Builders of small robots, and the teachers who supply them, want a machine that follows a coloured object by itself. They need a pan-tilt vision camera module that mounts on an Arduino Uno R3 and keeps a taught object in the middle of its picture. A distributor of robotics parts buys it. Its customers fix the controller board into their own carriers, so no stand is wanted, but they must still reach the controller's sockets with jumper wires. The object is taught with a button on the camera. Use is indoors and dry, often in the hands of beginners who command a movement too far.

The Uno measures 68.6 × 53.3 × 1.6 mm. Its Ø3.2 holes lie, from the corner at the power jack, at (14, 2.5), (15.2, 50.8), (66, 7.6) and (66, 35.6) mm. Data passes through its six-pin ICSP header. Motor power comes from a 5 V, 2 A supply with a Micro-B USB lead.

The maker is a small electronics and light-engineering firm with board assembly, laser cutting, a press brake, milling, turning and 3D printing. Moulders, casters, platers, stampers and stockists of standard parts are close by.

| Item | Target or limit |
|---|---|
| Quantity | 3,000 a year |
| Pan travel | at least 80° each way |
| Tilt travel | at least 35° down and 30° up |
| Speed of each axis, unloaded | at least 400°/s |
| Size with controller, looking straight ahead, cable loops aside | 90 × 65 mm, 100 mm high |
| Mass with controller | 100 g at most |
| Supply | 5 V, 8.3 W peak |
| Picture | at least 1 megapixel, 50 frames a second |
| Driven past its tilt travel at full motor power | stops before any plug or lead is struck |

The designer's answer:

**What the motors have to move**

The loads are small. I allow 17 g for the tilting camera and 33 g for the rest of the panning head. To follow a quick object, each axis should reach 400°/s (7 rad/s) in about 50 ms, which is 140 rad/s². For pan, 50 g at a generous 30 mm radius gives 4.5 × 10⁻⁵ kg m² and 0.006 N m. For tilt, 17 g at 36 mm needs 0.003 N m to accelerate and at most 0.006 N m against gravity.

A 9 g micro servo stalls at 0.16 N m, and I take 0.05 N m as lasting. Its own rotor, 1.3 g and 2.9 mm in radius behind 261:1 of gears, takes about another 0.05 N m while it accelerates. The servo runs at about 500°/s and has its own gears and position sensor. Two of them cover both axes. Steppers would need drivers and a homing switch as well. The real load case is the beginner's: a servo stalled against the end of its travel.

**Where the two servos go**

The Uno hangs upside down under a base plate, on four 12.7 mm nylon standoffs. The right way up, its sockets would lie under the plate. This way they face outward, and the gap above the solder side takes the data ribbon.

The pan servo could sit fixed in the base with its shaft up. Its body would then fill the ribbon's gap, and its lead to the camera would have to flex with pan. I turn it over instead: its horn is screwed to the base plate, and its body rides on the head. The body stands 17.3 mm above the deck, behind a camera more than twice that height, so it adds no height. Both servo leads now flex only with tilt.

For tilt, the simple choice is a servo beside the camera with its shaft on the hinge line. From bottom to horn face it is 29.5 mm long. Outside a 10 mm half-width of hinge it reaches 39.5 mm from the middle. With the Uno's 26.7 mm on the other side that makes 66 mm, over the 65 mm limit. So the tilt servo stands on end behind the pan servo, and a link reaches forward to the camera.

**The tilt linkage and its two stops**

The hinge lies 17 mm ahead of the pan axis and 5.4 mm above the deck. The servo's shaft is 29.9 mm behind it and 11.7 mm higher. An 8 mm crank points down, a 30.2 mm link runs forward, and its pin stands 7.7 mm above the hinge. The worst torque ratio is 0.87, at the lower stop, so 0.14 N m reaches the camera there. With the servo stalled at the upper stop, the link's line passes 5.83 mm from the shaft, and it pulls with 160 N mm / 5.83 mm = 27.4 N.

Parts that are there anyway form the stops. Looking down, the link's edge meets the head of the far hinge screw at 43°, which sets the link's width at 6.3 mm. Looking up, a tail on the camera's yoke meets the deck at 38°. The controller turns back 3° before each. At the lower stop the round screw head can give the camera no moment, so the link wedges between its front pin and the head. The crank then pushes toward the hinge with 160 / 5.6 = 29 N, and the front pin takes about 43 N.

The link runs outside the hinge, so the far pivot carries slightly more than the link's pull: 27.4 × 25.0 / 22.6 = 30 N. At the upper stop the tail adds 22 N upward, which makes 37 N together. Each pivot is a shoulder screw, fast in the yoke, whose Ø4 shoulder turns in a Ø4.1 eye. There is 0.5 mm of room on each side of the eye for the scatter of bends and holes. One steel U carries both screws, which keeps them in line better than two separate angles would.

**Sheet, bends and one mould**

At 3,000 a year I want few dedicated tools. The base plate, hinge bar and link are laser-cut from 1.6 mm acetal, and the pan bracket from 3.2 mm. One narrow place on the bracket is beside the far hinge angle's screw. There up to 32 N acts 7 mm above mid-thickness on a section 8.8 mm wide: 224 N mm / 15 mm³ = 15 MPa, or about 30 MPa at the hole's notch, against acetal's yield of about 65 MPa.

The bracket's servo screw holes and the slot for the tilt servo's ear are too small for our laser, so they are drilled and milled in one set-up. That slot is 11.9 mm long for an 11.8 mm ear and keys the servo against the link. Two cable ties hold it down. The link's push at the lower stop passes 12.4 mm from the servo's rear bottom edge and asks about 29 × 12.4 / 11.8 = 30 N of them together.

The hinge angles, camera angle and yoke are 1.5 mm DC01 steel, laser-cut, bent, tapped and zinc-plated. In acetal that thin, three turns of M3 thread would not be worth having. The link turns on two turned brass bushes, each clamped by its own screw, so tightening a screw never pinches the link.

Only the lens shroud is moulded. It needs thin walls and snap arms, which sheet cannot give. It covers the camera module without holding it; a 0.1 mm adhesive film bonds the module flat to the board and sets its aim.

**Power and cables**

At stall the servos draw 0.7 A each and the logic 0.25 A: 1.65 A, or 8.3 W at 5 V. The ribbon's contacts are good for 1 A, so the servos are fed only from the camera's own Micro-B socket, rated 1.8 A, through a 1.5 A resettable fuse. The logic can also run from the Uno. Each source has its own diode, so neither feeds the other.

Both servo leads are tied to the bracket's far rear corner, below the crank, and plug into the back of the camera. The six-way ribbon runs between the plate and the Uno and hangs in a loop that serves both axes.

The camera module is bought: 1296 × 976 at 60 frames a second, on a board of our own.

**Building it and getting back in**

The camera, the linkage and the head are put together separately. The bushes are clamped on the bench, so no loose bush has to be held inside the head. The camera slides between the hinge angles, and the shoulder screws go in from outside. The finished head presses onto the horn, and its centre screw goes in from below. The Uno goes on after that, because it covers the screw, and the ribbon is plugged in last; to service the pan servo, the Uno comes off again with four screws. The spline has 18° steps, so up to 9° of error is trimmed in the controller.

**Check against the brief**

- Quantity: met by processes that suit 3,000 a year, with one mould.
- Pan: 90° each way as drawn. The spline's error may leave 81° on one side, against 80°, so the servo's travel must be measured.
- Tilt: met, 40° down and 35° up in work.
- Speed: met on the servo's rating, 500°/s in pan and 480°/s in tilt at the linkage's slowest point; to be confirmed on samples.
- Size: met, about 76 × 55 mm looking straight ahead, and 87 mm high at the highest point of the tilt. At the lower stop the camera leans forward and makes it about 98 mm long.
- Mass: not shown yet. My budget is 80 g, and the pieces add up to about 89 g, with some 5 g of cables besides. The board's chips, fuse and capacitor aren't in the model and must fit the 6 g left.
- Supply: 8.25 W at the peak, too near the limit of 8.3 W until the stall current is measured. The whole peak is 1.65 A, so the 1.5 A fuse may open if both servos stay stalled; the controller must cut their pulses first.
- Picture: met on the module's rating, 1.26 megapixels and 60 frames a second.
- Following: open until the tracking software runs on samples.
- Sockets: met, facing away from the plate with nothing over them. Screws fill all four of the Uno's holes, so the buyer must say how carriers will hold it.
- Driven past its tilt travel: stops at 43° and 38°, but at the upper one the pan servo's lead lies under 1 mm from a plug. It must be led further back before this counts as met; repeated stalls are to be tested.

Some weak spots stay open. There is no turntable bearing: the pan servo's plain bearings carry the head, and I estimate that they bear only about 2 N at the lens. The user must steady the head to press the button or plug in the lead; a support ring must be added, unless the buyer agrees to this. Play in the hinge and both bushes adds up to 0.22 mm, or 1.6° at the 7.7 mm rocker and 2.2° near the upper stop, where the link's lever is 5.7 mm; tracking corrects the aim, but the picture may twitch near balance, and then a light spring must take up the play. Only friction under one screw keeps each hinge angle square against 32 N × 4.65 mm = 149 N mm, and an angle may stand about 4° askew before its pivot binds. Acetal creeps, so the foot needs a locating pin. The ribbon's loop reaches some 30 mm beyond one side of the base and needs free room. There is no stop button; the servos go slack when their pulses cease. The board controller's pin assignment must be checked against its data sheet before release.

design.py (build123d, millimetres) builds the pieces and their assembly, and ends with product, the parts list, where each made piece names the folder of its shop programs. Its other words: bodies: what moves as one, the first standing still; joins: how the copies of a body hold; joints: a tree, each at 0 in the pose drawn; stops: copies that meet at the end of a range; loops: pins that close a linkage; couples: gears, screws, belts and cables; cables: drawn only; order: each copy with the way it comes from, and how far; show: about six seconds of the product at work; stands: false if it is held, hung or bolted down; mounted: what a wall, door or bench holds; in_place: wound, tied or threaded where it sits; yearly: how many are made in a year; spec: the ratings, loads, sizes and flows of such a product; drives: what moves each axis; tools: tool points with their payload. Part 1 of 2:

FILE: design.py
"""Pan-tilt vision camera: a colour-tracking camera board on two micro servos, over an Arduino Uno."""

import math

from build123d import *


PAN = 3  # anticlockwise from above
TILT = 16  # back from upright
PAN_TRAVEL = 90  # each way
TILT_DOWN, TILT_UP = 43, 38  # from upright to the two stops; the controller turns back 3 degrees before each

# Headers and plugs: 2.54 mm pitch with 0.64 mm square pins; ribbon of 1.27 mm pitch
PITCH, PIN, PIN_L, HEADER_BASE = 2.54, 0.64, 5.8, 2.5
RIBBON_PITCH, RIBBON_D = PITCH / 2, 1.2
IDC_W, IDC_H, IDC_RIBBON_Z = 6, 10.5, 7.8
PLUG_L, PLUG_W, WIRE_D = 14, 7.9, 1.3  # JR servo plug
GRIP = 0.03  # how far a pin opens its contact

# Arduino Uno R3: u along it from the edge at the jack, v across, solder side on z = 0
UNO_W, UNO_T = 53.3, 1.6
UNO_OUTLINE = [(0, 0), (66, 0), (66, 2.5), (68.6, 5.1), (68.6, 37.8), (66, 40.4), (66, 51.8), (64.5, UNO_W), (0, UNO_W)]
UNO_HOLES = [(14, 2.5), (15.2, 50.8), (66, 7.6), (66, 35.6)]
UNO_X = 40  # from the pan axis to the edge at the jack
UNO_SOCKET_H = 8.5
UNO_SOCKETS = {6: [(57.15, 2.54)], 8: [(36.83, 2.54), (54.61, 50.8)], 10: [(30.23, 50.8)]}  # ways: middles
UNO_ICSP, UNO_USB_ICSP = (64.9, 27.9), (18.3, 45.8)
UNO_CHIP, UNO_CHIP_ROWS = (46.4, 16.2), 7.62
UNO_JACK_V, UNO_USB_V = 7.7, 38.1
UNO_CAPACITORS = [(18.2, 9.1), (25.2, 9.1)]
UNO_CRYSTAL, UNO_RESET, UNO_REGULATOR = (18.9, 26.3), (6.3, 49.2), (7.7, 17.4)

# Base
THIN, THICK = 1.6, 3.2  # the two sheets
BASE_L, BASE_W = 58, UNO_W
BASE_HOLE_D, BASE_CENTRE_D = 2.7, 5.5
FOOT_X, FOOT_Y = 26, 19.05  # spare holes for feet; one of the four is a standoff's
STANDOFF_D, STANDOFF_L, STANDOFF_CHAMFER, STANDOFF_THREAD, STANDOFF_PITCH = 5, 12.7, 0.2, 2.5, 0.45
STANDOFF_SCREW_L = 7  # two diameters of thread in the nylon
BASE_HOLES = [(UNO_X - u, v - UNO_W / 2) for u, v in UNO_HOLES]
SPARE_HOLES = [(-FOOT_X, FOOT_Y), (FOOT_X, FOOT_Y), (FOOT_X, -FOOT_Y)]

# 9 g micro servo: z along the output shaft from the ears' face, x toward the motor
SERVO_L, SERVO_W, SERVO_WALL = 23, 11.8, 0.7
SERVO_MID = (SERVO_L - SERVO_W) / 2
SERVO_BOTTOM, SERVO_COVER_SEAM, SERVO_CAP_SEAM, SERVO_SHOULDER, SERVO_BOSS = -17.3, -12.1, -2.4, 4, 8
EAR_SPAN, EAR_T, EAR_HOLES = 32.6, 1.6, 28.2
CASE_SCREWS, CASE_SCREW_D, CASE_SCREW_SEAT, CASE_SCREW_L = (20, 8.8), 1.2, SERVO_BOTTOM + 0.9, 17
SPLINE_D, SPLINE_TEETH, SPLINE_TOP = 4.8, 20, 10.8
STAGES = [(9, 47, 0.2), (10, 38, 0.25), (8, 32, 0.3), (7, 23, 0.4)]  # pinion, wheel, module, from the motor on
STAGE_Z = [(-2, -0.9), (-0.7, 0.7), (0.9, 2.9), (3.3, 6.4)]
GEAR_SHIFT, GEAR_BACKLASH = 0.4, 0.04
GEAR_PIN_X = sum(STAGES[3][:2]) * STAGES[3][2] / 2
MOTOR_X = GEAR_PIN_X + sum(STAGES[0][:2]) * STAGES[0][2] / 2
SHAFT_X = [MOTOR_X, GEAR_PIN_X, 0, GEAR_PIN_X, 0]  # from the motor to the output
GEAR_PIN_D, POT_SHAFT_D, MOTOR_SHAFT_D, RUNNING = 1, 1.2, 0.8, 0.05
SERVO_DECK, SERVO_BOARD_Z, SERVO_BOARD_T = SERVO_CAP_SEAM - 0.8, -14.5, 0.6
MOTOR_D, MOTOR_FLATS, MOTOR_L, POT_D, POT_H = 9, 8, 10.4, 9, 4.2
LEAD_X = -4.4
HORN_FACE, HORN_T, HORN_HUB_D = 12.2, 1.6, 7
DISC_D, DISC_T = 21, 2
DISC_SCREW_R, DISC_SCREWS, DISC_SCREW_L = 8, 4, 4.5
CRANK_R, ARM_L, ARM_W = 8, 11, 5.2
TAPPING_D, TAPPING_PITCH, TAPPING_PILOT, TAPPING_CLEAR = 2.2, 0.8, 1.75, 2.3

# Steel angles: the outer faces meet on the y axis
ANGLE_LEG, ANGLE_W, ANGLE_T, ANGLE_HOLE, ANGLE_BEND_R, ANGLE_CORNER_R = 8.7, 6.4, 1.5, 5.4, 1, 0.8
M3, M3_CLEAR, ANGLE_SCREW_L = 3, 3.2, 5
ANCHOR_W, ANCHOR_HOLE = 5.4, 4.8  # the camera angle is narrower and shorter in the foot, to pass the hinge angle and the servo plugs
ANCHOR_BACK = 0.6  # the link's pin lies so far behind the hinge, so that the link's eye passes the tip of the camera angle's screw
TAIL_L, TAIL_R = 7.5, 1.5  # on the yoke's far cheek
M2, M2_CLEAR, M2_PITCH, M2_WASHER_T, M2_SCREW_L = 2, 2.1, 0.4, 0.3, 10
EAR_SCREW_L, EAR_SCREW_CLEAR, EAR_NUT_T = 7, 2.2, 1.2
SPLINE_SCREW_L, SPLINE_THREAD_L = 5, 4.2

# Hinge: a shoulder screw on each side, fast in the yoke, turns in the eye of a hinge angle
UPRIGHT_Y = 10.55  # inner face of a hinge angle
SHOULDER_D, SHOULDER_L, SHOULDER_THREAD_L, SHOULDER_HEAD_D = 4, 2.5, 2.5, 5.5
EYE_D, LEAD_IN = 4.1, 0.3

# Link: each eye turns on a bush that a screw clamps
PIVOT_D, PIVOT_PLAY, END_PLAY = 4.5, 0.06, 0.15
BUSH_FLANGE_D, BUSH_FLANGE, BUSH_L, BUSH_BORE, BUSH_CHAMFER = 5.8, 1.6, THIN + 2 * END_PLAY, 3.1, LEAD_IN
CRANK_PIN_D, CRANK_FLANGE_D = 3.5, 4.8
LINK_EYE_R, LINK_L = 3.4, 30.2

# Camera board: x to the right seen from the front, y up from the hinge, back on z = 0
BOARD_W, BOARD_TOP, BOARD_T, BOARD_R = 37.4, 38.7, 1.6, 0.6
TAB_W, TAB_H, TAB_FLARE = 17, 6.6, 2
TAB_HOLE_X, ANCHOR_X, ROCKER_R = 3.5, -14.4, 7.7
BOARD_HOLES = [(TAB_HOLE_X, 0), (-TAB_HOLE_X, 0), (ANCHOR_X, ROCKER_R)]
SHROUD_Y, SHROUD_W, SHROUD_L, SHROUD_H, SHROUD_WALL, SHROUD_DRAFT, SHROUD_R = 29.9, 13.5, 17.2, 3.9, 1, 3, 1.5
SNAP_W, SNAP_SLIT, SNAP_SLIT_R, SNAP_ROOT, SNAP_TAPER = 3.2, 1.4, 0.4, 2.8, 5
SNAP_BARB, SNAP_LAND, SNAP_NOSE = 0.4, 0.2, 1.5  # an arm bends 0.29 on its way in, at 2.1 % strain
SNAP_CATCH = -BOARD_T - 0.1  # leaves room for the scatter of the board's thickness
SNAP_SLOT, SNAP_SLOT_X = (1.7, 4.2), 6.1
PAD_T = 0.1  # adhesive film under the camera module
LENS_Y, LENS_D, LENS_PLAY, LENS_TOP = 33.6, 6, 0.15, SHROUD_H + 0.1
MODULE_W, MODULE_SOCKET_Y = 6.5, 25.6
IO_AT, IO_L, IO_W, IO_H, IO_FEET = (-12.9, 28.5), 20.3, 8.9, 9, 10
USB_Y, BUTTON_X, BUTTON_Y, BUTTON_W, BUTTON_H = 27.7, 12, 35, 6, 3.5
BUTTON_PINS, BUTTON_LEGS = (4.5, 1.2, 1), (7, -1.3, 1.3)  # PTS645 right-angle switch: how far apart, how far above the body's foot, and their holes
BUTTON_SHEET, BUTTON_LEG_L = 0.3, BOARD_T + 1
SERVO_HEADER_AT, SERVO_PIN_Z, SERVO_TAILS, SERVO_FOOT = (10.8, 14), 2.1, (2.8, 5.4), 1.8

# Pan bracket: its top on z = 0, the pan axis at the origin
BRACKET_FRONT, BRACKET_REAR, BRACKET_W, BRACKET_R = -21.2, 23.4, 45.4, 12.7
FORK_W = 21.4
FORK_ROOT = -14.5
WINDOW_W, WINDOW_PLAY, SLOT_W, SLOT_R = 12.1, 0.15, 2.4, 0.5
EAR_SLOT = (SERVO_W + 0.1, EAR_T + 0.05)  # keys the tilt servo against the link's pull
HINGE_X = -17
TIE_W, TIE_T, TIE_ARCH, TIE_YS = 2.5, 0.9, 0.7, (-14, -5.4)
TILT_SERVO_AT = (SERVO_W + TIE_T + 0.2, -1.5, SERVO_L - SERVO_W / 2)
BUNDLE_AT, BUNDLE_W = (0, -23.8, 6.5), 4.2
RIM_TIE_ANGLE, RIM_W = 30, 2 * WIRE_D + 0.1  # on the far rear corner, where the leads are tied down below the crank

# Places that follow from the sizes
UNO_Z = HEADER_BASE + IDC_H + UNO_T
BASE_Z = UNO_Z + STANDOFF_L
DECK_Z = BASE_Z + THIN + HORN_FACE
CHEEK_Y = UPRIGHT_Y - (SHOULDER_L - ANGLE_T) / 2  # outer face of the yoke: 0.5 of room on both sides of each eye takes the scatter of bends and holes
FOOT_SCREWS = [(HINGE_X, side * (UPRIGHT_Y + ANGLE_HOLE)) for side in (-1, 1)]
EAR_SCREWS = [(0, -SERVO_MID + side * EAR_HOLES / 2) for side in (-1, 1)]
EAR_SLOT_AT = (TILT_SERVO_AT[0], TILT_SERVO_AT[1] - EAR_T / 2)
ANCHOR_Y = -ANCHOR_X - ANCHOR_HOLE + ANGLE_T  # the face that the link's bush stands on
ANCHOR_PIN_H = ANGLE_HOLE + ANCHOR_BACK  # above the camera angle's foot
LINK_Y = ANCHOR_Y + BUSH_FLANGE + END_PLAY
CRANK_FLANGE = ANCHOR_Y + BUSH_FLANGE - TILT_SERVO_AT[1] - HORN_FACE


def four_bar(tilt):
    """The anchor pin and the crank pin in the bracket's xz plane, and the crank's turn forward from plumb."""
    shaft = Vector(TILT_SERVO_AT[0], 0, TILT_SERVO_AT[2])
    anchor = Vector(HINGE_X, 0, ANGLE_HOLE) + Vector(ANCHOR_BACK, 0, ROCKER_R).rotate(Axis.Y, tilt)
    span = anchor - shaft
    spread = math.acos((span.length**2 + CRANK_R**2 - LINK_L**2) / (2 * span.length * CRANK_R))
    crank = math.degrees(math.atan2(-span.X, -span.Z) - spread)
    return anchor, shaft + Vector(0, 0, -CRANK_R).rotate(Axis.Y, crank), crank


def link_offset(tilt):
    """How far the link's centre line passes above the hinge."""
    anchor, crank, _ = four_bar(tilt)
    return (anchor - (HINGE_X, 0, ANGLE_HOLE)).cross(crank - anchor).length / LINK_L


ANCHOR_PIN, CRANK_PIN, CRANK = four_bar(TILT)
LINK_W = 2 * link_offset(-TILT_DOWN) - SHOULDER_HEAD_D  # its edge meets the far pivot screw's head: the lower stop
TAIL_RISE = TILT_UP - math.degrees(math.asin((ANGLE_HOLE - TAIL_R) / TAIL_L))  # the tail meets the bracket: the upper stop
RIM = Pos(BRACKET_REAR - BRACKET_R, BRACKET_W / 2 - BRACKET_R) * Rot(0, 0, RIM_TIE_ANGLE) * Pos(BRACKET_R - RIM_W / 2, 0)
FLIP = Rot(0, 180, 0)
UNO = Pos(UNO_X, -UNO_W / 2, UNO_Z) * FLIP
HEAD = Pos(0, 0, DECK_Z) * Rot(0, 0, PAN)
CAMERA = HEAD * Pos(HINGE_X, 0, ANGLE_HOLE) * Rot(0, TILT, 0)
BOARD = CAMERA * Plane((-ANGLE_HOLE - THIN, 0, 0), x_dir=(0, -1, 0), z_dir=(-1, 0, 0)).location
PAN_SERVO = HEAD * Plane((0, 0, 0), x_dir=(0, -1, 0), z_dir=(0, 0, -1)).location
TILT_SERVO = HEAD * Plane(TILT_SERVO_AT, x_dir=(0, 0, -1), z_dir=(0, 1, 0)).location
SERVOS = [(PAN_SERVO, PAN), (TILT_SERVO, CRANK)]  # each with its output's turn
LINK = HEAD * Plane(ANCHOR_PIN + (0, LINK_Y, 0), x_dir=CRANK_PIN - ANCHOR_PIN, z_dir=(0, 1, 0)).location
ICSP = UNO * Pos(*UNO_ICSP, UNO_T)
IO_HEADER = BOARD * Pos(*IO_AT) * FLIP
SERVO_PLUGS = [BOARD * Pos(*SERVO_HEADER_AT, -SERVO_PIN_Z - row * PITCH) * Rot(0, -90, 0) for row in (0, 1)]
STANDING = (Align.CENTER, Align.CENTER, Align.MIN)


def level(z):
    return Plane.XY.offset(z)


def polar(radius, degrees):
    return Vector(radius, 0).rotate(Axis.Z, degrees)


# ---------------------------------------------------------------- pieces cut from sheet


def make_base_plate():
    with BuildPart() as plate:
        with BuildSketch():
            Rectangle(BASE_L, BASE_W)
            with Locations(*BASE_HOLES, *SPARE_HOLES):  # the Arduino Uno's hole pattern, and the feet
                Circle(BASE_HOLE_D / 2, mode=Mode.SUBTRACT)
            Circle(BASE_CENTRE_D / 2, mode=Mode.SUBTRACT)  # takes the head of the horn's screw
            with PolarLocations(DISC_SCREW_R, DISC_SCREWS):
                Circle(TAPPING_CLEAR / 2, mode=Mode.SUBTRACT)
        extrude(amount=THIN)
    return plate.part


def bracket_blank():
    """The pan bracket's outline with its windows, as the laser leaves it."""
    front, rear = TILT_SERVO_AT[0] - SERVO_W / 2, TILT_SERVO_AT[0] + SERVO_W / 2
    with BuildSketch() as blank:
        with Locations((BRACKET_FRONT, 0)):
            Rectangle(BRACKET_REAR - BRACKET_FRONT, BRACKET_W, align=(Align.MIN, Align.CENTER))
        fillet(blank.vertices().group_by(Axis.X)[-1], BRACKET_R)
        with Locations((FORK_ROOT, 0)):
            Rectangle(BRACKET_W, FORK_W, align=(Align.MAX, Align.CENTER), mode=Mode.SUBTRACT)
        fillet(blank.vertices().filter_by_position(Axis.X, FORK_ROOT - 1, FORK_ROOT + 1), THICK / 2)
        with Locations((0, -SERVO_MID)):  # window for a 23 x 12 micro servo
            Rectangle(WINDOW_W, SERVO_L + 2 * WINDOW_PLAY, mode=Mode.SUBTRACT)
        for y, end in zip(TIE_YS, (rear + TIE_T + WINDOW_PLAY, rear + SLOT_W)):  # ways for the servo's two ties
            with Locations((front, y), (end, y)):
                Rectangle(SLOT_W, THICK, align=(Align.MAX, Align.CENTER), mode=Mode.SUBTRACT)
        with Locations(RIM * Pos(-RIM_W / 2, 0)):  # way for the rim tie
            Rectangle(SLOT_W, THICK, align=(Align.MAX, Align.CENTER), mode=Mode.SUBTRACT)
        with Locations(*FOOT_SCREWS):
            Circle(M3_CLEAR / 2, mode=Mode.SUBTRACT)
    return blank.sketch


def ear_slot_reliefs():
    """From the slot's middle, the centres of the round reliefs that clear its four corners."""
    x, y = (size / 2 - SLOT_R * math.cos(math.radians(45)) + 0.02 for size in EAR_SLOT)
    return [(x, y), (-x, y), (-x, -y), (x, -y)]


def make_pan_bracket():
    with BuildPart() as bracket:
        extrude(bracket_blank(), amount=-THICK)
        with Locations(*EAR_SCREWS):
            Hole(EAR_SCREW_CLEAR / 2)
        with BuildSketch(), Locations(EAR_SLOT_AT):  # closed slot for the tilt servo's lower ear
            Rectangle(*EAR_SLOT)
            with Locations(*ear_slot_reliefs()):
                Circle(SLOT_R)
        extrude(amount=-THICK, mode=Mode.SUBTRACT)
        with BuildSketch(), Locations(EAR_SLOT_AT):
            SlotOverall(EAR_SLOT[0] - 2 * SLOT_R, EAR_SLOT[1] + 2 * LEAD_IN)
        extrude(amount=-3 * LEAD_IN, taper=45, mode=Mode.SUBTRACT)
    return bracket.part


def make_hinge_bar():
    """Keeps the steel yoke and angle off the board's back."""
    low, high, far = -TAB_H / 2, ROCKER_R + ANGLE_W / 2, ANCHOR_X - TAB_H / 2
    under_plugs = SERVO_HEADER_AT[1] - PLUG_W / 2 - 0.7
    with BuildPart() as bar:
        with BuildSketch() as outline:
            Polygon((-TAB_W / 2, low), (TAB_W / 2, low), (TAB_W / 2, -low - TAB_FLARE), (TAB_W / 2 + TAB_FLARE, -low),
                    (TAB_W / 2 + TAB_FLARE, -low + TAB_FLARE / 2), (0, -low + TAB_FLARE / 2),
                    (-TAB_HOLE_X, under_plugs), (ANCHOR_X + ANCHOR_HOLE, under_plugs), (ANCHOR_X + TAB_H / 2, high),  # arm to the link's anchor
                    (far, high), (far, -low + TAB_FLARE / 2),
                    (-TAB_W / 2 - 1.5 * TAB_FLARE, -low + TAB_FLARE / 2), (-TAB_W / 2, -low - TAB_FLARE), align=None)
            with Locations(*BOARD_HOLES):
                Circle(M3_CLEAR / 2, mode=Mode.SUBTRACT)
        extrude(amount=THIN)
    return bar.part


def link_blank(stock=0):
    """The link's outline; stock is what its eyes keep for the reamer."""
    with BuildSketch() as blank:
        SlotCenterPoint((LINK_L / 2, 0), (LINK_L, 0), LINK_W)
        with Locations((0, 0), (LINK_L, 0)):
            Circle(LINK_EYE_R)
        fillet(blank.vertices().filter_by_position(Axis.X, 1, LINK_L - 1), LINK_EYE_R)
        Circle((PIVOT_D - stock) / 2, mode=Mode.SUBTRACT)
        with Locations((LINK_L, 0)):
            Circle((CRANK_PIN_D - stock) / 2, mode=Mode.SUBTRACT)
    return blank.sketch


def make_tilt_link():
    with BuildPart() as link:
        extrude(link_blank(), amount=THIN)
    return link.part


def foot_length(foot_hole):
    return foot_hole + ANGLE_LEG - ANGLE_HOLE


def angle(width, foot_hole, upright_hole, hole_height):
    """A bent steel angle with an M3 thread in its foot: three turns, which strip at about 1.7 kN."""
    foot = foot_length(foot_hole)
    with BuildPart() as part:
        with BuildSketch(Plane.XZ) as section:
            Polygon((0, 0), (foot, 0), (foot, ANGLE_T), (ANGLE_T, ANGLE_T), (ANGLE_T, ANGLE_LEG), (0, ANGLE_LEG), align=None)
            fillet(section.vertices().sort_by_distance((0, 0, 0))[1], ANGLE_BEND_R)
            fillet(section.vertices().sort_by_distance((0, 0, 0))[0], ANGLE_BEND_R + ANGLE_T)
        extrude(amount=width / 2, both=True)
        fillet(part.edges().filter_by(Axis.Z).group_by(Axis.X)[-1] + part.edges().filter_by(Axis.X).group_by(Axis.Z)[-1], ANGLE_CORNER_R)
        with Locations((foot_hole, 0)):
            Hole(M3 / 2)
        with Locations(Plane.YZ), Locations((0, hole_height)):
            Hole(upright_hole / 2)
    return part.part


def make_hinge_angle():
    with BuildPart() as part:
        add(angle(ANGLE_W, ANGLE_HOLE, EYE_D, ANGLE_HOLE))
        chamfer(part.edges().filter_by(GeomType.CIRCLE).filter_by(lambda edge: abs(edge.radius - EYE_D / 2) < 0.01).sort_by(Axis.X)[-1], LEAD_IN)
    return part.part


def make_camera_angle():  # carries the link's pin
    return angle(ANCHOR_W, ANCHOR_HOLE, M3, ANCHOR_PIN_H)


def cheek_outline(tail):
    """A cheek of the yoke from the end of its bend on: x backward and y up from the hinge."""
    start, end = ANGLE_T + ANGLE_BEND_R - ANGLE_HOLE, ANGLE_LEG - ANGLE_HOLE
    with BuildSketch() as cheek:
        with Locations((start, 0)):
            Rectangle(end - start, ANGLE_W, align=(Align.MIN, Align.CENTER))
        if tail:
            with Locations(polar(TAIL_L, TAIL_RISE)):
                Circle(TAIL_R)
            make_hull()
        else:
            fillet(cheek.vertices().group_by(Axis.X)[-1], ANGLE_CORNER_R)
    return cheek.sketch


def make_camera_yoke():
    """A steel U behind the tab, which holds both pivot screws in line. The hinge is y, and the camera looks to -x."""
    bend = ANGLE_T + ANGLE_BEND_R
    with BuildPart() as yoke:
        with BuildSketch() as section:
            with Locations((-ANGLE_HOLE, 0)):
                RectangleRounded(4 * bend, 2 * CHEEK_Y, bend, align=(Align.MIN, Align.CENTER))
                with Locations((ANGLE_T, 0)):
                    RectangleRounded(4 * bend, 2 * (CHEEK_Y - ANGLE_T), ANGLE_BEND_R, align=(Align.MIN, Align.CENTER), mode=Mode.SUBTRACT)
                Rectangle(bend, 2 * CHEEK_Y, align=(Align.MIN, Align.CENTER), mode=Mode.INTERSECT)
        extrude(amount=ANGLE_W / 2, both=True)
        for side in (-1, 1):
            extrude(Plane.XZ.offset(-side * CHEEK_Y) * cheek_outline(tail=side > 0), amount=ANGLE_T, dir=(0, -side, 0))
        with Locations(Plane.XZ):
            Hole(M3 / 2)
        with Locations(Plane.YZ), GridLocations(2 * TAB_HOLE_X, 0, 2, 1):
            Hole(M3 / 2)
    return yoke.part


# ---------------------------------------------------------------- turned pieces


def bush(flange_d, flange, hole_d, bore):
    """A flanged sleeve that its screw clamps; the eye turns on it between flange and screw head."""
    with BuildPart() as part:
        Cylinder(flange_d / 2, flange, align=STANDING)
        Cylinder((hole_d - PIVOT_PLAY) / 2, flange + BUSH_L, align=STANDING)
        chamfer(part.edges().group_by(Axis.Z)[-1], BUSH_CHAMFER)
        Hole(bore / 2)
    return part.part


def make_pivot_bush():
    return bush(BUSH_FLANGE_D, BUSH_FLANGE, PIVOT_D, BUSH_BORE)


def make_crank_bush():
    return bush(CRANK_FLANGE_D, CRANK_FLANGE, CRANK_PIN_D, M2_CLEAR)


# ---------------------------------------------------------------- camera


def board_outline():
    half, tab, low = BOARD_W / 2, TAB_W / 2, TAB_H / 2
    side = [(tab, -low), (tab, low - TAB_FLARE), (tab + TAB_FLARE, low), (half, low), (half, BOARD_TOP)]
    return side + [(-x, y) for x, y in reversed(side)]


def make_camera_board():
    with BuildPart() as board:
        with BuildSketch() as outline:
            Polygon(*board_outline(), align=None)
            fillet(outline.vertices().group_by(Axis.Y)[-1], BOARD_R)
            for span, rise, hole in (BUTTON_PINS, BUTTON_LEGS):
                with Locations((BUTTON_X, BUTTON_Y + rise)), GridLocations(span, 0, 2, 1):
                    Circle(hole / 2, mode=Mode.SUBTRACT)
            with Locations(*BOARD_HOLES):
                Circle(M3_CLEAR / 2, mode=Mode.SUBTRACT)
            with Locations((-SNAP_SLOT_X, SHROUD_Y), (SNAP_SLOT_X, SHROUD_Y)):
                RectangleRounded(*SNAP_SLOT, SLOT_R, mode=Mode.SUBTRACT)
        extrude(amount=BOARD_T)
    return board.part


def shroud_body(inset=0):
    """The shroud's drafted outside, or the room in it."""
    with BuildPart() as body:
        with BuildSketch():
            RectangleRounded(SHROUD_W - 2 * inset, SHROUD_L - 2 * inset, SHROUD_R + 0.4 - inset)
        extrude(amount=SHROUD_H - inset, taper=SHROUD_DRAFT)
        fillet(body.edges().group_by(Axis.Z)[-1], SHROUD_R - inset)
    return body.part


def snap_half_width(z):
    return SNAP_W / 2 + z * math.tan(math.radians(SNAP_TAPER))


def shroud_side(z):
    return SHROUD_W / 2 - z * math.tan(math.radians(SHROUD_DRAFT))


def snap_band():
    """The tapering width of the two snap arms, right across the shroud."""
    tip = SNAP_CATCH - SNAP_NOSE
    with BuildPart() as band:
        with BuildSketch(Plane.YZ):
            Polygon((-snap_half_width(tip), tip), (snap_half_width(tip), tip), (snap_half_width(0), 0), (-snap_half_width(0), 0), align=None)
        extrude(amount=SHROUD_W, both=True)
    return band.part


def make_lens_shroud():
    """Its rim sits on the board. It covers the camera module, and bears no part in holding it."""
    tip, barb = SNAP_CATCH - SNAP_NOSE, shroud_side(SNAP_CATCH) + SNAP_BARB
    with BuildPart() as arms:  # reach through the board and catch behind it
        with BuildSketch(Plane.XZ):
            Polygon((shroud_side(0) - SHROUD_WALL, 0), (shroud_side(tip) - SHROUD_WALL, tip), (shroud_side(0), tip), (barb - 0.02, SNAP_CATCH - SNAP_LAND),
                    (barb, SNAP_CATCH), (shroud_side(SNAP_CATCH), SNAP_CATCH), (shroud_side(0), 0), align=None)
            mirror(about=Plane.YZ)
        extrude(amount=SNAP_W, both=True)
        add(snap_band(), mode=Mode.INTERSECT)
    with BuildPart() as shroud:
        add(shroud_body())
        add(shroud_body(SHROUD_WALL), mode=Mode.SUBTRACT)
        with BuildSketch(Plane.YZ) as slits:
            top = snap_half_width(SNAP_ROOT)
            Polygon((SNAP_W / 2, 0), (SNAP_W / 2 + SNAP_SLIT, 0), (top + 2 * SNAP_SLIT_R, SNAP_ROOT), (top, SNAP_ROOT), align=None)
            fillet(slits.vertices().group_by(Axis.Y)[-1], SNAP_SLIT_R)
            mirror(about=Plane.YZ)
        extrude(amount=SHROUD_W, both=True, mode=Mode.SUBTRACT)
        add(arms.part)
        with BuildSketch(level(SHROUD_H)), Locations((0, LENS_Y - SHROUD_Y)):
            Circle(LENS_D / 2 + LENS_PLAY)
        extrude(amount=-SHROUD_WALL, taper=-SHROUD_DRAFT, mode=Mode.SUBTRACT)
    return shroud.part


def make_camera_module():
    """Sensor, holder and lens barrel, with a flex to its plug; the optical axis is z, and the board's face z = 0."""
    plug_y, flex = MODULE_SOCKET_Y - LENS_Y, 0.15
    with BuildPart() as module:
        with Locations((0, 0, PAD_T)):
            Box(MODULE_W, MODULE_W, SHROUD_H - SHROUD_WALL - 2 * LENS_PLAY - PAD_T, align=STANDING)
            Cylinder(LENS_D / 2, LENS_TOP - PAD_T, align=STANDING)
        with Locations((0, 0, LENS_TOP)):
            CounterSinkHole(0.7, 1.1, depth=0.6, counter_sink_angle=110)
            with PolarLocations(LENS_D / 2, 6):  # notches for the focusing key
                Box(0.6, 0.7, 0.6, mode=Mode.SUBTRACT)
        with BuildSketch(Plane.YZ):  # flex
            run = [(plug_y, 1), (plug_y + 2, 1), (-MODULE_W / 2 - 0.5, PAD_T), (0, PAD_T)]
            Polygon(*run, *[(y, z + flex) for y, z in reversed(run)], align=None)
        extrude(amount=(MODULE_W - 1) / 2, both=True)
        with Locations((0, plug_y, 1)):
            Box(8, 3.2, 0.4, align=STANDING)
        with Locations((0, plug_y, 0.3)):
            Box(6, 1.4, 0.7, align=STANDING)
    return module.part


def make_module_pad():
    """Bonds the module flat to the board, which so sets its aim."""
    with BuildPart() as pad:
        Box(MODULE_W - 0.5, MODULE_W - 0.5, PAD_T, align=STANDING)
    return pad.part


def make_lens():
    with BuildPart() as lens:
        Cylinder(0.7, 0.35, align=STANDING)
        fillet(lens.edges().group_by(Axis.Z)[-1], 0.3)
    return lens.part


def make_module_socket():  # 24 ways at 0.4 mm
    with BuildPart() as socket:
        Box(7.9, 2.6, 1, align=STANDING)
        with Locations((0, 0, 0.3)):
            Box(6, 1.4 - GRIP, 0.7, align=STANDING, mode=Mode.SUBTRACT)
    return socket.part


def make_io_header():
    """Ten-way box header to DIN 41651, with its key slot toward the board's middle."""
    with BuildPart() as header:
        Box(IO_W, IO_L, IO_H, align=STANDING)
        with GridLocations(0, PITCH, 1, 5):  # solder feet
            Box(IO_FEET, PIN, PIN, align=STANDING)
        with Locations((0, 0, HEADER_BASE)):
            Box(IDC_W + 0.4, IO_L - 2.4, IO_H, align=STANDING, mode=Mode.SUBTRACT)
            with Locations((-IO_W / 2, 0)):
                Box(IO_W / 2, 4.4, IO_H, align=STANDING, mode=Mode.SUBTRACT)
            with GridLocations(PITCH, PITCH, 2, 5):
                Box(PIN, PIN, PIN_L, align=STANDING)
        with Locations((0, -IO_L / 2, 1), (0, IO_L / 2, 1)):
            Box(3.2, 1.2, IO_H - 3, align=STANDING, mode=Mode.SUBTRACT)
    return header.part


def idc_socket(rows, keyed):
    """A socket pressed onto the ribbon, mouth on z = 0."""
    length = rows * PITCH + 4.6
    with BuildPart() as socket:
        Box(IDC_W, length, IDC_H, align=STANDING)
        if keyed:
            with Locations((-IDC_W / 2, 0)):
                Box(1.6, 3.8, 5.5, align=STANDING)
        with GridLocations(PITCH, PITCH, 2, rows):
            Box(PIN - GRIP, PIN, PIN_L + 0.3, align=STANDING, mode=Mode.SUBTRACT)
        with Locations((0, 0, IDC_RIBBON_Z)):
            Box(IDC_W, rows * PITCH + 0.2, RIBBON_PITCH + 0.1, mode=Mode.SUBTRACT)
        with Locations((0, -length / 2, IDC_H), (0, length / 2, IDC_H)):
            Box(3.4, 3, 4.4, mode=Mode.SUBTRACT)
    return socket.part


def make_camera_ribbon_socket():
    return idc_socket(5, keyed=True)


def make_uno_ribbon_socket():
    return idc_socket(3, keyed=False)


def make_servo_header():
    """Two rows of three pins that lie along the board and point to -x, each with a flat foot; the board is above z = 0."""
    with BuildPart() as header:
        Box(HEADER_BASE, 3 * PITCH, SERVO_PIN_Z + 1.5 * PITCH, align=(Align.MIN, Align.CENTER, Align.MAX))
        for row, tail in enumerate(SERVO_TAILS):
            depth = SERVO_PIN_Z + row * PITCH
            with GridLocations(0, PITCH, 1, 3):
                with Locations((-PIN_L, 0, -depth)):
                    Box(PIN_L + tail, PIN, PIN, align=(Align.MIN, Align.CENTER, Align.CENTER))
                with Locations((tail, 0)):
                    Box(PIN, PIN, depth + PIN / 2, align=(Align.MIN, Align.CENTER, Align.MAX))
                    Box(SERVO_FOOT, PIN, PIN, align=(Align.MIN, Align.CENTER, Align.MAX))
    return header.part


def make_servo_plug():
    with BuildPart() as plug:  # three-way JR plug
        Box(PITCH, PLUG_W, PLUG_L, align=STANDING)
        chamfer(plug.edges().filter_by(Axis.Z).group_by(Axis.X)[-1], 0.5)
        with GridLocations(0, PITCH, 1, 3):
            Box(PIN - GRIP, PIN, PIN_L + 0.3, align=STANDING, mode=Mode.SUBTRACT)
            with Locations((0, 0, PLUG_L)):
                Box(1.7, 1.7, 4, mode=Mode.SUBTRACT)
    return plug.part


def make_usb_shell():
    """Micro-B receptacle with a 6.9 x 1.85 mouth, which faces -y."""
    with BuildPart() as shell:
        with BuildSketch(Plane.XZ) as mouth:
            with Locations((0, 1.25)):
                Rectangle(7.5, 2.5)
            chamfer(mouth.vertices().group_by(Axis.Y)[0], 0.8)
        extrude(amount=-5)
        with BuildSketch(Plane.XZ), Locations((0, 1.5)):
            RectangleRounded(8, 3, 0.7)
        extrude(amount=0.4)
        with BuildSketch(Plane.XZ.offset(0.4)) as room:
            with Locations((0, 1.25)):
                Rectangle(6.9, 1.85)
            chamfer(room.vertices().group_by(Axis.Y)[0], 0.6)
        extrude(amount=-5.4, mode=Mode.SUBTRACT)
    return shell.part


def make_usb_tongue():
    with BuildPart() as tongue:
        with BuildSketch(Plane.XZ.offset(-3.5)) as back:
            with Locations((0, 1.25)):
                Rectangle(6.9, 1.85)
            chamfer(back.vertices().group_by(Axis.Y)[0], 0.6)
        extrude(amount=-1.5)
        with Locations((0, 2, 1.55)):
            Box(5, 3.4, 0.6)
    return tongue.part


def make_button():
    """Body of a 6 x 6 tactile switch; it is pressed along -z, and the board lies on y = 0."""
    with BuildPart() as body:
        with Locations((0, BUTTON_W / 2 + 0.3)):
            Box(BUTTON_W, BUTTON_W, BUTTON_H, align=STANDING)
            with Locations((0, 0, BUTTON_H)), GridLocations(4.2, 4.2, 2, 2):
                Cylinder(0.5, 0.6, align=STANDING)
        with Locations((0, -BUTTON_LEG_L, BUTTON_PINS[1])), GridLocations(BUTTON_PINS[0], 0, 2, 1):
            Box(0.7, BUTTON_LEG_L + 1, BUTTON_SHEET, align=(Align.CENTER, Align.MIN, Align.CENTER))
    return body.part


def make_button_frame():
    span, leg = BUTTON_LEGS[:2]
    with BuildPart() as frame:
        with BuildSketch(Plane.YZ):
            Polygon((0, leg - 1), (1.6, leg - 1), (1.6, 0.6), (BUTTON_W - 1, 0.6), (BUTTON_W - 1, BUTTON_H), (BUTTON_W + 0.3, BUTTON_H),
                    (BUTTON_W + 0.3, BUTTON_H + BUTTON_SHEET), (0, BUTTON_H + BUTTON_SHEET), align=None)
            with Locations((0, leg)):
                Rectangle(BUTTON_LEG_L, 1, align=(Align.MAX, Align.CENTER))
        extrude(amount=(span + BUTTON_SHEET) / 2, both=True)
        with Locations((0, 0, BUTTON_H)):
            Box(span - BUTTON_SHEET, 3 * BUTTON_W, 2 * BUTTON_H, align=(Align.CENTER, Align.CENTER, Align.MAX), mode=Mode.SUBTRACT)
        with Locations((0, BUTTON_W / 2 + 0.3)):
            Hole(1.75)
            with GridLocations(4.2, 4.2, 2, 2):
                Hole(0.5)
    return frame.part


def make_button_plunger():
    with BuildPart() as plunger:
        Cylinder(1.7, 1.3, align=STANDING)
        fillet(plunger.edges().group_by(Axis.Z)[-1], 0.3)
    return plunger.part


# ---------------------------------------------------------------- the servo, as it is bought


def case_outline(inset=0):
    with BuildSketch() as outline, Locations((SERVO_MID, 0)):
        RectangleRounded(SERVO_L - 2 * inset, SERVO_W - 2 * inset, 0.9 - inset)
    return outline.sketch


def case_screws():
    return [(SERVO_MID + x * CASE_SCREWS[0] / 2, y * CASE_SCREWS[1] / 2) for x in (-1, 1) for y in (-1, 1)]


def case_room(post=2.2):
    """The inside of the case, less a post for the screw in each corner."""
    with BuildSketch() as room:
        add(case_outline(SERVO_WALL))
        with Locations(*case_screws()):
            RectangleRounded(post, post, post / 2 - 0.1, mode=Mode.SUBTRACT)
    return room.sketch.faces().sort_by(SortBy.AREA)[-1]


def boss_outline(inset=0):
    with BuildSketch() as outline:
        Circle(SERVO_W / 2 - 0.1 - inset)
        SlotCenterPoint((GEAR_PIN_X / 2, 0), (GEAR_PIN_X, 0), 5.6 - 2 * inset)
    return outline.sketch


def spline_outline():
    with BuildSketch() as outline:
        Polygon(*[polar(SPLINE_D / 2 - 0.25 * (k % 2), k * 180 / SPLINE_TEETH) for k in range(2 * SPLINE_TEETH)], align=None)
    return outline.sketch


def gear_outline(stage, wheel):
    """Involute teeth of 20 degrees. A pinion has a tooth on the line of centres, and its wheel a gap."""
    teeth, module = STAGES[stage][wheel], STAGES[stage][2]
    shift, pressure = -GEAR_SHIFT if wheel else GEAR_SHIFT, math.radians(20)
    pitch = teeth * module / 2
    base, tip, root = pitch * math.cos(pressure), pitch + (shift + 0.9) * module, pitch + (shift - 1.15) * module
    toward_mate = 0 if SHAFT_X[stage + 1 - wheel] > SHAFT_X[stage + wheel] else 180

    def half_angle(radius):
        roll = math.acos(min(base / radius, 1))
        thickness = module * (math.pi / 2 + 2 * shift * math.tan(pressure)) - GEAR_BACKLASH / 2
        return math.degrees(thickness / (2 * pitch) + math.tan(pressure) - pressure - math.tan(roll) + roll)

    flank = (root, (max(base, root) + tip) / 2, tip)
    with BuildLine() as tooth:
        rising = [polar(r, -half_angle(r)) for r in flank]
        falling = [polar(r, half_angle(r)) for r in reversed(flank)]
        ThreePointArc(*rising)
        Line(rising[-1], falling[0])
        ThreePointArc(*falling)
        Line(falling[-1], polar(root, 360 / teeth - half_angle(root)))
    rim = [edge.rotate(Axis.Z, toward_mate + (k + wheel / 2) * 360 / teeth) for k in range(teeth) for edge in tooth.edges()]
    return Face(Wire(rim))


def slab(outline, z0, z1):
    """An outline extruded between two heights."""
    with BuildPart() as part:
        extrude(level(z0) * outline, amount=z1 - z0, dir=(0, 0, 1))
    return part.part


def make_servo_gear_cap():
    with BuildPart() as cap:
        add(slab(case_outline(), SERVO_CAP_SEAM, SERVO_SHOULDER))
        chamfer(cap.edges().group_by(Axis.Z)[0], 0.15)
        add(slab(boss_outline(), SERVO_SHOULDER, SERVO_BOSS))
        with BuildSketch(level(-EAR_T)), Locations((SERVO_MID, 0)):
            RectangleRounded(EAR_SPAN, SERVO_W, 1)
            with GridLocations(EAR_HOLES, 0, 2, 1):
                Circle(TAPPING_CLEAR / 2, mode=Mode.SUBTRACT)
            with GridLocations(EAR_HOLES - 2.4, 0, 2, 1):
                Rectangle(1.6, 1.2, mode=Mode.SUBTRACT)
        extrude(amount=EAR_T)
        add(slab(case_room(), SERVO_CAP_SEAM, SERVO_SHOULDER - SERVO_WALL), mode=Mode.SUBTRACT)
        add(slab(boss_outline(SERVO_WALL), 0, SERVO_BOSS - 1), mode=Mode.SUBTRACT)
        with BuildSketch(level(STAGE_Z[3][1] + 0.1)):  # stop for the output gear's lug, and seat of the gear pin
            with Locations((-4, 0)):
                Rectangle(2.4, 5.6)
            with Locations((GEAR_PIN_X, 0)):
                Circle(1.2)
        extrude(amount=0.6)
        Hole((SPLINE_D + RUNNING) / 2)
        with Locations((GEAR_PIN_X, 0)):
            Cylinder(GEAR_PIN_D / 2, SERVO_BOSS - 0.4, align=STANDING, mode=Mode.SUBTRACT)
        with Locations(level(SERVO_CAP_SEAM)), Locations(*case_screws()):
            Cylinder(CASE_SCREW_D / 2, 4, align=STANDING, mode=Mode.SUBTRACT)
    return cap.part


def make_servo_body():
    with BuildPart() as body:
        add(slab(case_outline(), SERVO_COVER_SEAM, SERVO_CAP_SEAM))
        chamfer(body.edges().group_by(Axis.Z)[0], 0.15)
        add(slab(case_room(), SERVO_COVER_SEAM, SERVO_DECK), mode=Mode.SUBTRACT)
        with Locations((GEAR_PIN_X, 0, SERVO_DECK - 1.4)):
            Cylinder(1.2, STAGE_Z[0][0] - RUNNING - SERVO_DECK + 1.4, align=STANDING)
            with Locations((0, 0, 0.4)):
                Cylinder(GEAR_PIN_D / 2, 4, align=STANDING, mode=Mode.SUBTRACT)
        with Locations((0, 0), (MOTOR_X, 0)):
            Hole(1.5)
        with Locations(*case_screws()):
            Hole(CASE_SCREW_D / 2 + 0.05)
    return body.part


def make_servo_cover():
    with BuildPart() as cover:
        add(slab(case_outline(), SERVO_BOTTOM, SERVO_COVER_SEAM))
        fillet(cover.edges().group_by(Axis.Z)[0], 0.5)
        add(slab(case_room(), SERVO_BOTTOM + SERVO_WALL, SERVO_COVER_SEAM), mode=Mode.SUBTRACT)
        with BuildSketch(level(SERVO_BOTTOM + SERVO_WALL)):
            with Locations(*case_screws()):
                Circle(2.2)
            add(case_outline(0.3), mode=Mode.INTERSECT)
        extrude(amount=0.8)
        with BuildSketch(level(CASE_SCREW_SEAT)):  # the corners are sunk for the screws' heads
            for x, y in case_screws():
                with Locations((x + math.copysign(1.1, x), y + math.copysign(1.1, y))):
                    RectangleRounded(5.2, 5.2, 1.5)
        extrude(amount=-1, mode=Mode.SUBTRACT)
        with Locations(*case_screws()):
            Hole(CASE_SCREW_D / 2 + 0.05, depth=-SERVO_BOTTOM)
        with Locations((LEAD_X - 0.7, 0, SERVO_BOTTOM)):  # notch for the lead
            Box(3, 3 * WIRE_D + 0.3, 2 * SERVO_WALL + 0.4, mode=Mode.SUBTRACT)
        with Locations((SERVO_MID - 1.5, 0, SERVO_BOTTOM)):  # mark of the gate
            Cylinder(0.8, 0.6, mode=Mode.SUBTRACT)
    return cover.part


def make_servo_motor():
    """Can with its magnets and brush cap, and two terminals; the shaft is z."""
    with BuildPart() as motor:
        with BuildSketch(level(SERVO_DECK)):
            Circle(MOTOR_D / 2)
            Rectangle(MOTOR_FLATS, MOTOR_D, mode=Mode.INTERSECT)
        extrude(amount=-MOTOR_L)
        with Locations((0, 0, SERVO_DECK)):
            Cylinder(1.5, 0.8, align=STANDING)
        with Locations((0, 0, SERVO_DECK - MOTOR_L + 1)):
            Cylinder(3.1, MOTOR_L - 1.6, align=STANDING, mode=Mode.SUBTRACT)
            with Locations((0, 0, -0.7)):
                Cylinder((MOTOR_SHAFT_D + RUNNING) / 2, 2 * MOTOR_L, align=STANDING, mode=Mode.SUBTRACT)
        with Locations((0, 0, SERVO_BOARD_Z + SERVO_BOARD_T)), GridLocations(0, 6, 1, 2):
            Box(1.2, 0.4, 0.5, align=STANDING)
    return motor.part


def make_servo_rotor():
    foot = SERVO_DECK - MOTOR_L + 0.35
    with BuildPart() as rotor:
        with BuildSketch(level(foot + 3)):
            Circle(2.9)
            with PolarLocations(2.6, 3):
                Rectangle(2, 0.8, mode=Mode.SUBTRACT)
        extrude(amount=6)
        with Locations((0, 0, foot)):
            Cylinder(MOTOR_SHAFT_D / 2, STAGE_Z[0][1] - foot, align=STANDING)
        with Locations((0, 0, foot + 0.7)):  # commutator
            Cylinder(0.9, 2.3, align=STANDING)
        with Locations((0, 0, foot + 9)):
            Cylinder(0.8, 0.4, align=STANDING)
    return rotor.part


def make_servo_pinion():
    with BuildPart() as pinion:
        add(slab(gear_outline(0, False), *STAGE_Z[0]))
        Hole(MOTOR_SHAFT_D / 2, depth=5)
    return pinion.part


def compound_gear(stage, shaft_d):
    """The wheel of one stage with the pinion of the next."""
    with BuildPart() as gear:
        add(slab(gear_outline(stage, True), *STAGE_Z[stage]))
        add(slab(gear_outline(stage + 1, False), STAGE_Z[stage][1], STAGE_Z[stage + 1][1] + 0.15 * (stage < 2)))
        Hole((shaft_d + RUNNING) / 2, depth=10)
    return gear.part


def make_servo_first_gear():
    return compound_gear(0, GEAR_PIN_D)


def make_servo_second_gear():
    return compound_gear(1, POT_SHAFT_D)


def make_servo_third_gear():
    return compound_gear(2, GEAR_PIN_D)


def pot_flat():
    with BuildSketch() as flat:
        Circle(POT_SHAFT_D / 2)
        Rectangle(POT_SHAFT_D, 0.8, mode=Mode.INTERSECT)
    return flat.sketch


def make_servo_output_gear():
    low, high = STAGE_Z[3]
    with BuildPart() as gear:
        add(slab(gear_outline(3, True), low, high))
        with Locations((0, 0, high)):
            Cylinder(2.7, SERVO_BOSS - 1 - RUNNING - high, align=STANDING)
            Cylinder(SPLINE_D / 2, SERVO_BOSS + 0.1 - high, align=STANDING)
            with Locations((3.4, 0)):  # lug
                Box(1, 1, 0.5, align=STANDING)
        add(slab(spline_outline(), SERVO_BOSS, SPLINE_TOP))
        add(slab(pot_flat(), low, low + 2.5), mode=Mode.SUBTRACT)
        with Locations((0, 0, SPLINE_TOP)):
            Hole(M2 / 2, depth=SPLINE_THREAD_L)
    return gear.part


def make_servo_gear_pin():
    with BuildPart() as pin, Locations((0, 0, SERVO_DECK - 1)):
        Cylinder(GEAR_PIN_D / 2, SERVO_BOSS - SERVO_DECK + 0.6, align=STANDING)
    return pin.part


def make_servo_potentiometer():
    foot = SERVO_DECK - POT_H
    with BuildPart() as pot:
        with Locations((0, 0, foot)):
            Cylinder(POT_D / 2, POT_H, align=STANDING)
            Cylinder(1.5, STAGE_Z[0][0] - 0.2 - foot, align=STANDING)
            Cylinder(0.95, STAGE_Z[1][0] - RUNNING - foot, align=STANDING)
        with Locations((0, 0, foot + 1)):
            Cylinder(3.6, 2.2, align=STANDING, mode=Mode.SUBTRACT)
            Cylinder((POT_SHAFT_D + RUNNING) / 2, 10, align=STANDING, mode=Mode.SUBTRACT)
        with Locations((3, 0, SERVO_BOARD_Z + SERVO_BOARD_T)), GridLocations(0, 2.2, 1, 3):
            Box(0.3, 0.8, foot - SERVO_BOARD_Z - SERVO_BOARD_T, align=STANDING)
    return pot.part


def make_servo_potentiometer_shaft():
    foot = SERVO_DECK - POT_H + 1 + RUNNING
    with BuildPart() as shaft:
        with Locations((0, 0, foot)):
            Cylinder(3.2, 2.2 - 2 * RUNNING, align=STANDING)  # carries the wiper
            Cylinder(POT_SHAFT_D / 2, STAGE_Z[3][0] - foot, align=STANDING)
        add(slab(pot_flat(), STAGE_Z[3][0], STAGE_Z[3][0] + 2.3))
    return shaft.part


def make_servo_board():
    with BuildPart() as board:
        add(slab(case_room(), SERVO_BOARD_Z, SERVO_BOARD_Z + SERVO_BOARD_T))
        with Locations((-0.5, 0, SERVO_BOARD_Z + SERVO_BOARD_T)):  # controller and bridge
            Box(3.9, 4.9, 1.5, align=STANDING)
        with Locations((5.2, 0, SERVO_BOARD_Z + SERVO_BOARD_T)), GridLocations(0, 4, 1, 2):
            Box(1.6, 3.2, 1.4, align=STANDING)
    return board.part


def horn(outline, thickness):
    with BuildPart() as part:
        add(slab(outline, HORN_FACE - thickness, HORN_FACE))
        with Locations((0, 0, SERVO_BOSS + 0.3)):
            Cylinder(HORN_HUB_D / 2, HORN_FACE - SERVO_BOSS - 0.3, align=STANDING)
        add(slab(spline_outline(), SERVO_BOSS, SPLINE_TOP), mode=Mode.SUBTRACT)
        Hole(TAPPING_CLEAR / 2)
    return part.part


def make_disc_horn():
    with BuildSketch() as disc:
        Circle(DISC_D / 2)
        with PolarLocations(DISC_SCREW_R, DISC_SCREWS):
            Circle(TAPPING_PILOT / 2, mode=Mode.SUBTRACT)
    return horn(disc.sketch, DISC_T)


def make_arm_horn():
    with BuildSketch() as arm:
        Circle(HORN_HUB_D / 2)
        SlotCenterPoint((CRANK_R / 2, 0), (ARM_L - ARM_W / 2, 0), ARM_W)
        with Locations((CRANK_R, 0)):
            Circle(M2_CLEAR / 2, mode=Mode.SUBTRACT)
    return horn(arm.sketch, HORN_T)

# ---------------------------------------------------------------- screws and ties


def pan_screw(d, length, head_d, head_h, point, rim=0.45):
    """A pan-head screw with a cross recess; point is the length and the end diameter of its tip, rim the straight share of its head's height."""
    with BuildPart() as screw:
        with BuildSketch(Plane.XZ):
            with BuildLine():
                Polyline((0.27 * head_d, head_h), (0, head_h), (0, -length), (point[1] / 2, -length), (d / 2, point[0] - length),
                         (d / 2, 0), (head_d / 2, 0), (head_d / 2, rim * head_h))
                RadiusArc((head_d / 2, rim * head_h), (0.27 * head_d, head_h), -0.4 * head_d)
            make_face()
        revolve(axis=Axis.Z)
        for plane in (Plane.XZ, Plane.YZ):
            with BuildSketch(plane):
                Polygon((-0.28 * head_d, head_h + 0.01), (-0.08 * head_d, 0.3 * head_h), (0.08 * head_d, 0.3 * head_h), (0.28 * head_d, head_h + 0.01), align=None)
            extrude(amount=0.06 * head_d, both=True, mode=Mode.SUBTRACT)
    return screw.part


def make_angle_screw():
    return pan_screw(M3, ANGLE_SCREW_L, 5.5, 2, (0.35, 2.3))


def make_pivot_screw():
    with BuildPart() as screw:
        add(pan_screw(M3, SHOULDER_L + SHOULDER_THREAD_L, SHOULDER_HEAD_D, 2.2, (0.35, 2.3), rim=0.7))
        Cylinder(SHOULDER_D / 2, SHOULDER_L, align=(Align.CENTER, Align.CENTER, Align.MAX))
    return screw.part


def make_standoff():
    with BuildPart() as standoff:
        Cylinder(STANDOFF_D / 2, STANDOFF_L, align=STANDING)
        chamfer(standoff.edges().filter_by(GeomType.CIRCLE), STANDOFF_CHAMFER)
        Hole(STANDOFF_THREAD / 2)
    return standoff.part


def make_standoff_screw():
    return pan_screw(STANDOFF_THREAD, STANDOFF_SCREW_L, 4.5, 1.7, (0.3, 1.9))


def make_horn_screw():
    """Blunt, so that its full thread passes right through the horn; a longer one would meet the servo's gear cap."""
    return pan_screw(TAPPING_D, DISC_SCREW_L, 4, 1.6, (0.5, 1.5))


def make_servo_screw():
    return pan_screw(M2, EAR_SCREW_L, 4, 1.6, (0.25, 1.5))


def make_spline_screw():
    return pan_screw(M2, SPLINE_SCREW_L, 3.5, 1.3, (0.25, 1.5))


def make_crank_screw():
    return pan_screw(M2, M2_SCREW_L, 4, 1.6, (0.25, 1.5))


def make_crank_washer():
    with BuildPart() as washer:
        Cylinder(2.5, M2_WASHER_T, align=STANDING)
        Hole(1.1)
    return washer.part


def make_crank_nut():
    with BuildPart() as nut:
        with BuildSketch():
            RegularPolygon(2, 6, major_radius=False)
        extrude(amount=1.6)
        Cylinder(1.9, 2.2, align=STANDING)
        chamfer(nut.edges().group_by(Axis.Z)[-1], 0.3)
        Hole(M2 / 2)
    return nut.part


def make_servo_nut():
    """Square, so that the servo's end wall keeps it from turning."""
    with BuildPart() as nut:
        Box(4, 4, EAR_NUT_T, align=STANDING)
        Hole(M2 / 2)
    return nut.part


def make_servo_case_screw():
    return pan_screw(CASE_SCREW_D, CASE_SCREW_L, 2.3, 1, (0.3, 0.8))


def make_servo_tie():
    """Drawn tight round the tilt servo and the bracket, with its head underneath and its tail cut off."""
    half = SERVO_W / 2
    with BuildPart() as tie:
        with BuildSketch(Plane.XZ) as strap:
            for grow, mode in ((TIE_T, Mode.ADD), (0, Mode.SUBTRACT)):
                with BuildLine():
                    top = SERVO_L + 0.8 * grow
                    Polyline((-half - grow, top), (-half - grow, -THICK - grow), (half + grow, -THICK - grow), (half + grow, top))
                    ThreePointArc((half + grow, top), (0, SERVO_L + TIE_ARCH + grow), (-half - grow, top))
                make_face(mode=mode)
                if grow:
                    fillet(strap.vertices(), 1.6)
        extrude(amount=TIE_W / 2, both=True)
        with Locations((half - 1.2, 0, -THICK - 1.9)):
            Box(4.4, 4.4, 3.6)
    return tie.part


def make_lead_tie():
    """Drawn round the folded leads, which run along x."""
    with BuildPart() as tie:
        with BuildSketch(Plane.YZ):
            RectangleRounded(BUNDLE_W + 2 * TIE_T, BUNDLE_W + 2 * TIE_T, 2 * TIE_T)
            RectangleRounded(BUNDLE_W, BUNDLE_W, TIE_T, mode=Mode.SUBTRACT)
        extrude(amount=TIE_W / 2, both=True)
        with Locations(Pos(-0.8, -BUNDLE_W / 2 - 0.2, -BUNDLE_W / 2 - 2.4) * Rot(0, 12, 0)):
            Box(4.6, 4.8, 4.2)
            with Locations((0, -2.4, 0)):
                Box(2.9, 4, 2.4, mode=Mode.SUBTRACT)
    return tie.part


def make_rim_tie():
    """Drawn round both leads and the bracket's rim, which run along y, with its head underneath."""
    height = THICK + 3 * WIRE_D
    with BuildPart() as tie:
        with BuildSketch(Plane.XZ), Locations((0, height / 2 - THICK)):
            RectangleRounded(RIM_W + 2 * TIE_T, height + 2 * TIE_T, TIE_T)
            Rectangle(RIM_W, height, mode=Mode.SUBTRACT)
        extrude(amount=TIE_W / 2, both=True)
        with Locations((0, 0, -THICK - 1.9)):
            Box(4.4, 4.4, 3.6)
    return tie.part


# ---------------------------------------------------------------- the Arduino Uno, as it is bought


def make_uno_board():
    with BuildPart() as board:
        with BuildSketch() as outline:
            Polygon(*UNO_OUTLINE, align=None)
            fillet(outline.vertices(), 0.8)
            with Locations(*UNO_HOLES):
                Circle(M3_CLEAR / 2, mode=Mode.SUBTRACT)
        extrude(amount=UNO_T)
    return board.part


def make_uno_solder():
    """The soldered ends of the leads that come through the board."""
    with BuildSketch() as spots:
        for ways, middles in UNO_SOCKETS.items():
            with Locations(*middles), GridLocations(PITCH, 0, ways, 1):
                Circle(0.9)
        with Locations(UNO_CHIP), GridLocations(PITCH, UNO_CHIP_ROWS, 14, 2):
            Circle(0.9)
        with Locations(UNO_ICSP), GridLocations(PITCH, PITCH, 2, 3):
            Circle(0.9)
        with Locations(UNO_USB_ICSP), GridLocations(PITCH, PITCH, 3, 2):
            Circle(0.9)
        with Locations((8, UNO_USB_V)), GridLocations(2, 2.5, 2, 2):
            Circle(0.8)
        with Locations((4.3, UNO_USB_V - 6), (4.3, UNO_USB_V + 6), (11.6, UNO_JACK_V + 0.8), (5.6, UNO_JACK_V + 0.8), (8.6, UNO_JACK_V + 5.2)):
            Circle(1.8)
    with BuildPart() as solder:
        for spot in spots.faces():
            radius = spot.edge().radius
            with Locations(spot.center()):
                Cone(0.3 * radius, radius, 1.4, align=(Align.CENTER, Align.CENTER, Align.MAX))
    return solder.part


def uno_socket(ways):
    with BuildPart() as socket:
        Box(ways * PITCH, PITCH, UNO_SOCKET_H, align=STANDING)
        with Locations((0, 0, UNO_SOCKET_H)), GridLocations(PITCH, 0, ways, 1):
            Box(1, 1, 12, mode=Mode.SUBTRACT)
    return socket.part


def make_uno_analog_socket():
    return uno_socket(6)


def make_uno_eight_way_socket():
    return uno_socket(8)


def make_uno_ten_way_socket():
    return uno_socket(10)


def make_uno_pin_header():
    with BuildPart() as header:
        Box(2 * PITCH, 3 * PITCH, HEADER_BASE, align=STANDING)
        with GridLocations(PITCH, PITCH, 2, 3):
            Box(PIN, PIN, HEADER_BASE + PIN_L, align=STANDING)
    return header.part


def make_uno_power_jack():
    """For a 5.5 x 2.1 barrel plug; the mouth stands 1.8 beyond the board's edge."""
    with BuildPart() as jack:
        with BuildSketch(Plane.YZ.offset(-1.8)):
            Rectangle(9, 11, align=(Align.CENTER, Align.MIN))
        extrude(amount=3.4)
        with BuildSketch(Plane.YZ):
            Rectangle(8.8, 6.3, align=(Align.CENTER, Align.MIN))
            with Locations((0, 6.3)):
                Circle(4.4)
        extrude(amount=11.6)
        with BuildSketch(Plane.YZ.offset(-1.8)), Locations((0, 6.3)):
            Circle(3.2)
            Circle(1, mode=Mode.SUBTRACT)
        extrude(amount=9.5, mode=Mode.SUBTRACT)
    return jack.part


def make_uno_usb_socket():
    """USB type B, the Uno's own supply; the mouth stands 6.2 beyond the board's edge."""
    with BuildPart() as socket:
        with BuildSketch(Plane.YZ.offset(-6.2)), Locations((0, 5.45)):
            RectangleRounded(12, 10.9, 0.6)
        extrude(amount=16.2)
        with BuildSketch(Plane.YZ.offset(-6.2)) as mouth:
            with Locations((0, 5.6)):
                Rectangle(8.45, 7.8)
                chamfer(mouth.vertices().group_by(Axis.Y)[-1], 1.5)
                Rectangle(5.6, 3.2, mode=Mode.SUBTRACT)
        extrude(amount=9, mode=Mode.SUBTRACT)
    return socket.part


def make_uno_controller():
    """ATmega328P in its 28-way socket."""
    with BuildPart() as chip:
        Box(14 * PITCH, UNO_CHIP_ROWS + PITCH, 3.5, align=STANDING)
        Box(34.6, 7, 7.4, align=STANDING)
        with GridLocations(PITCH, UNO_CHIP_ROWS - 0.3, 14, 2):
            Box(1.3, 0.6, 5.8, align=STANDING)
    return chip.part


def make_uno_capacitor():
    with BuildPart() as can:
        Cylinder(3.15, 5.6, align=STANDING)
        fillet(can.edges().group_by(Axis.Z)[-1], 0.4)
        Box(6.6, 6.6, 1, align=STANDING)
    return can.part


def make_uno_crystal():
    with BuildPart() as can:
        with BuildSketch():
            SlotOverall(11, 4.5)
        extrude(amount=3.6)
        fillet(can.edges().group_by(Axis.Z)[-1], 0.5)
    return can.part


def make_uno_reset_button():
    with BuildPart() as button:
        Box(6, 6, 2.6, align=STANDING)
        Cylinder(1.6, 3.6, align=STANDING)
    return button.part


def make_uno_regulator():
    with BuildPart() as regulator:
        Box(3.5, 6.5, 1.7, align=STANDING)
        Box(7, 3, 0.4, align=STANDING)
    return regulator.part


# ---------------------------------------------------------------- where things lie


def point(frame, *at):
    return list((frame * Pos(*at)).position)


def way(frame, *along):
    return list(((frame * Pos(*along)).position - frame.position).normalized())


def train_turn(output, stage):
    """How far the shaft that carries a stage's pinion has turned with the output."""
    return output * math.prod(-wheel / pinion for pinion, wheel, _ in STAGES[stage:])
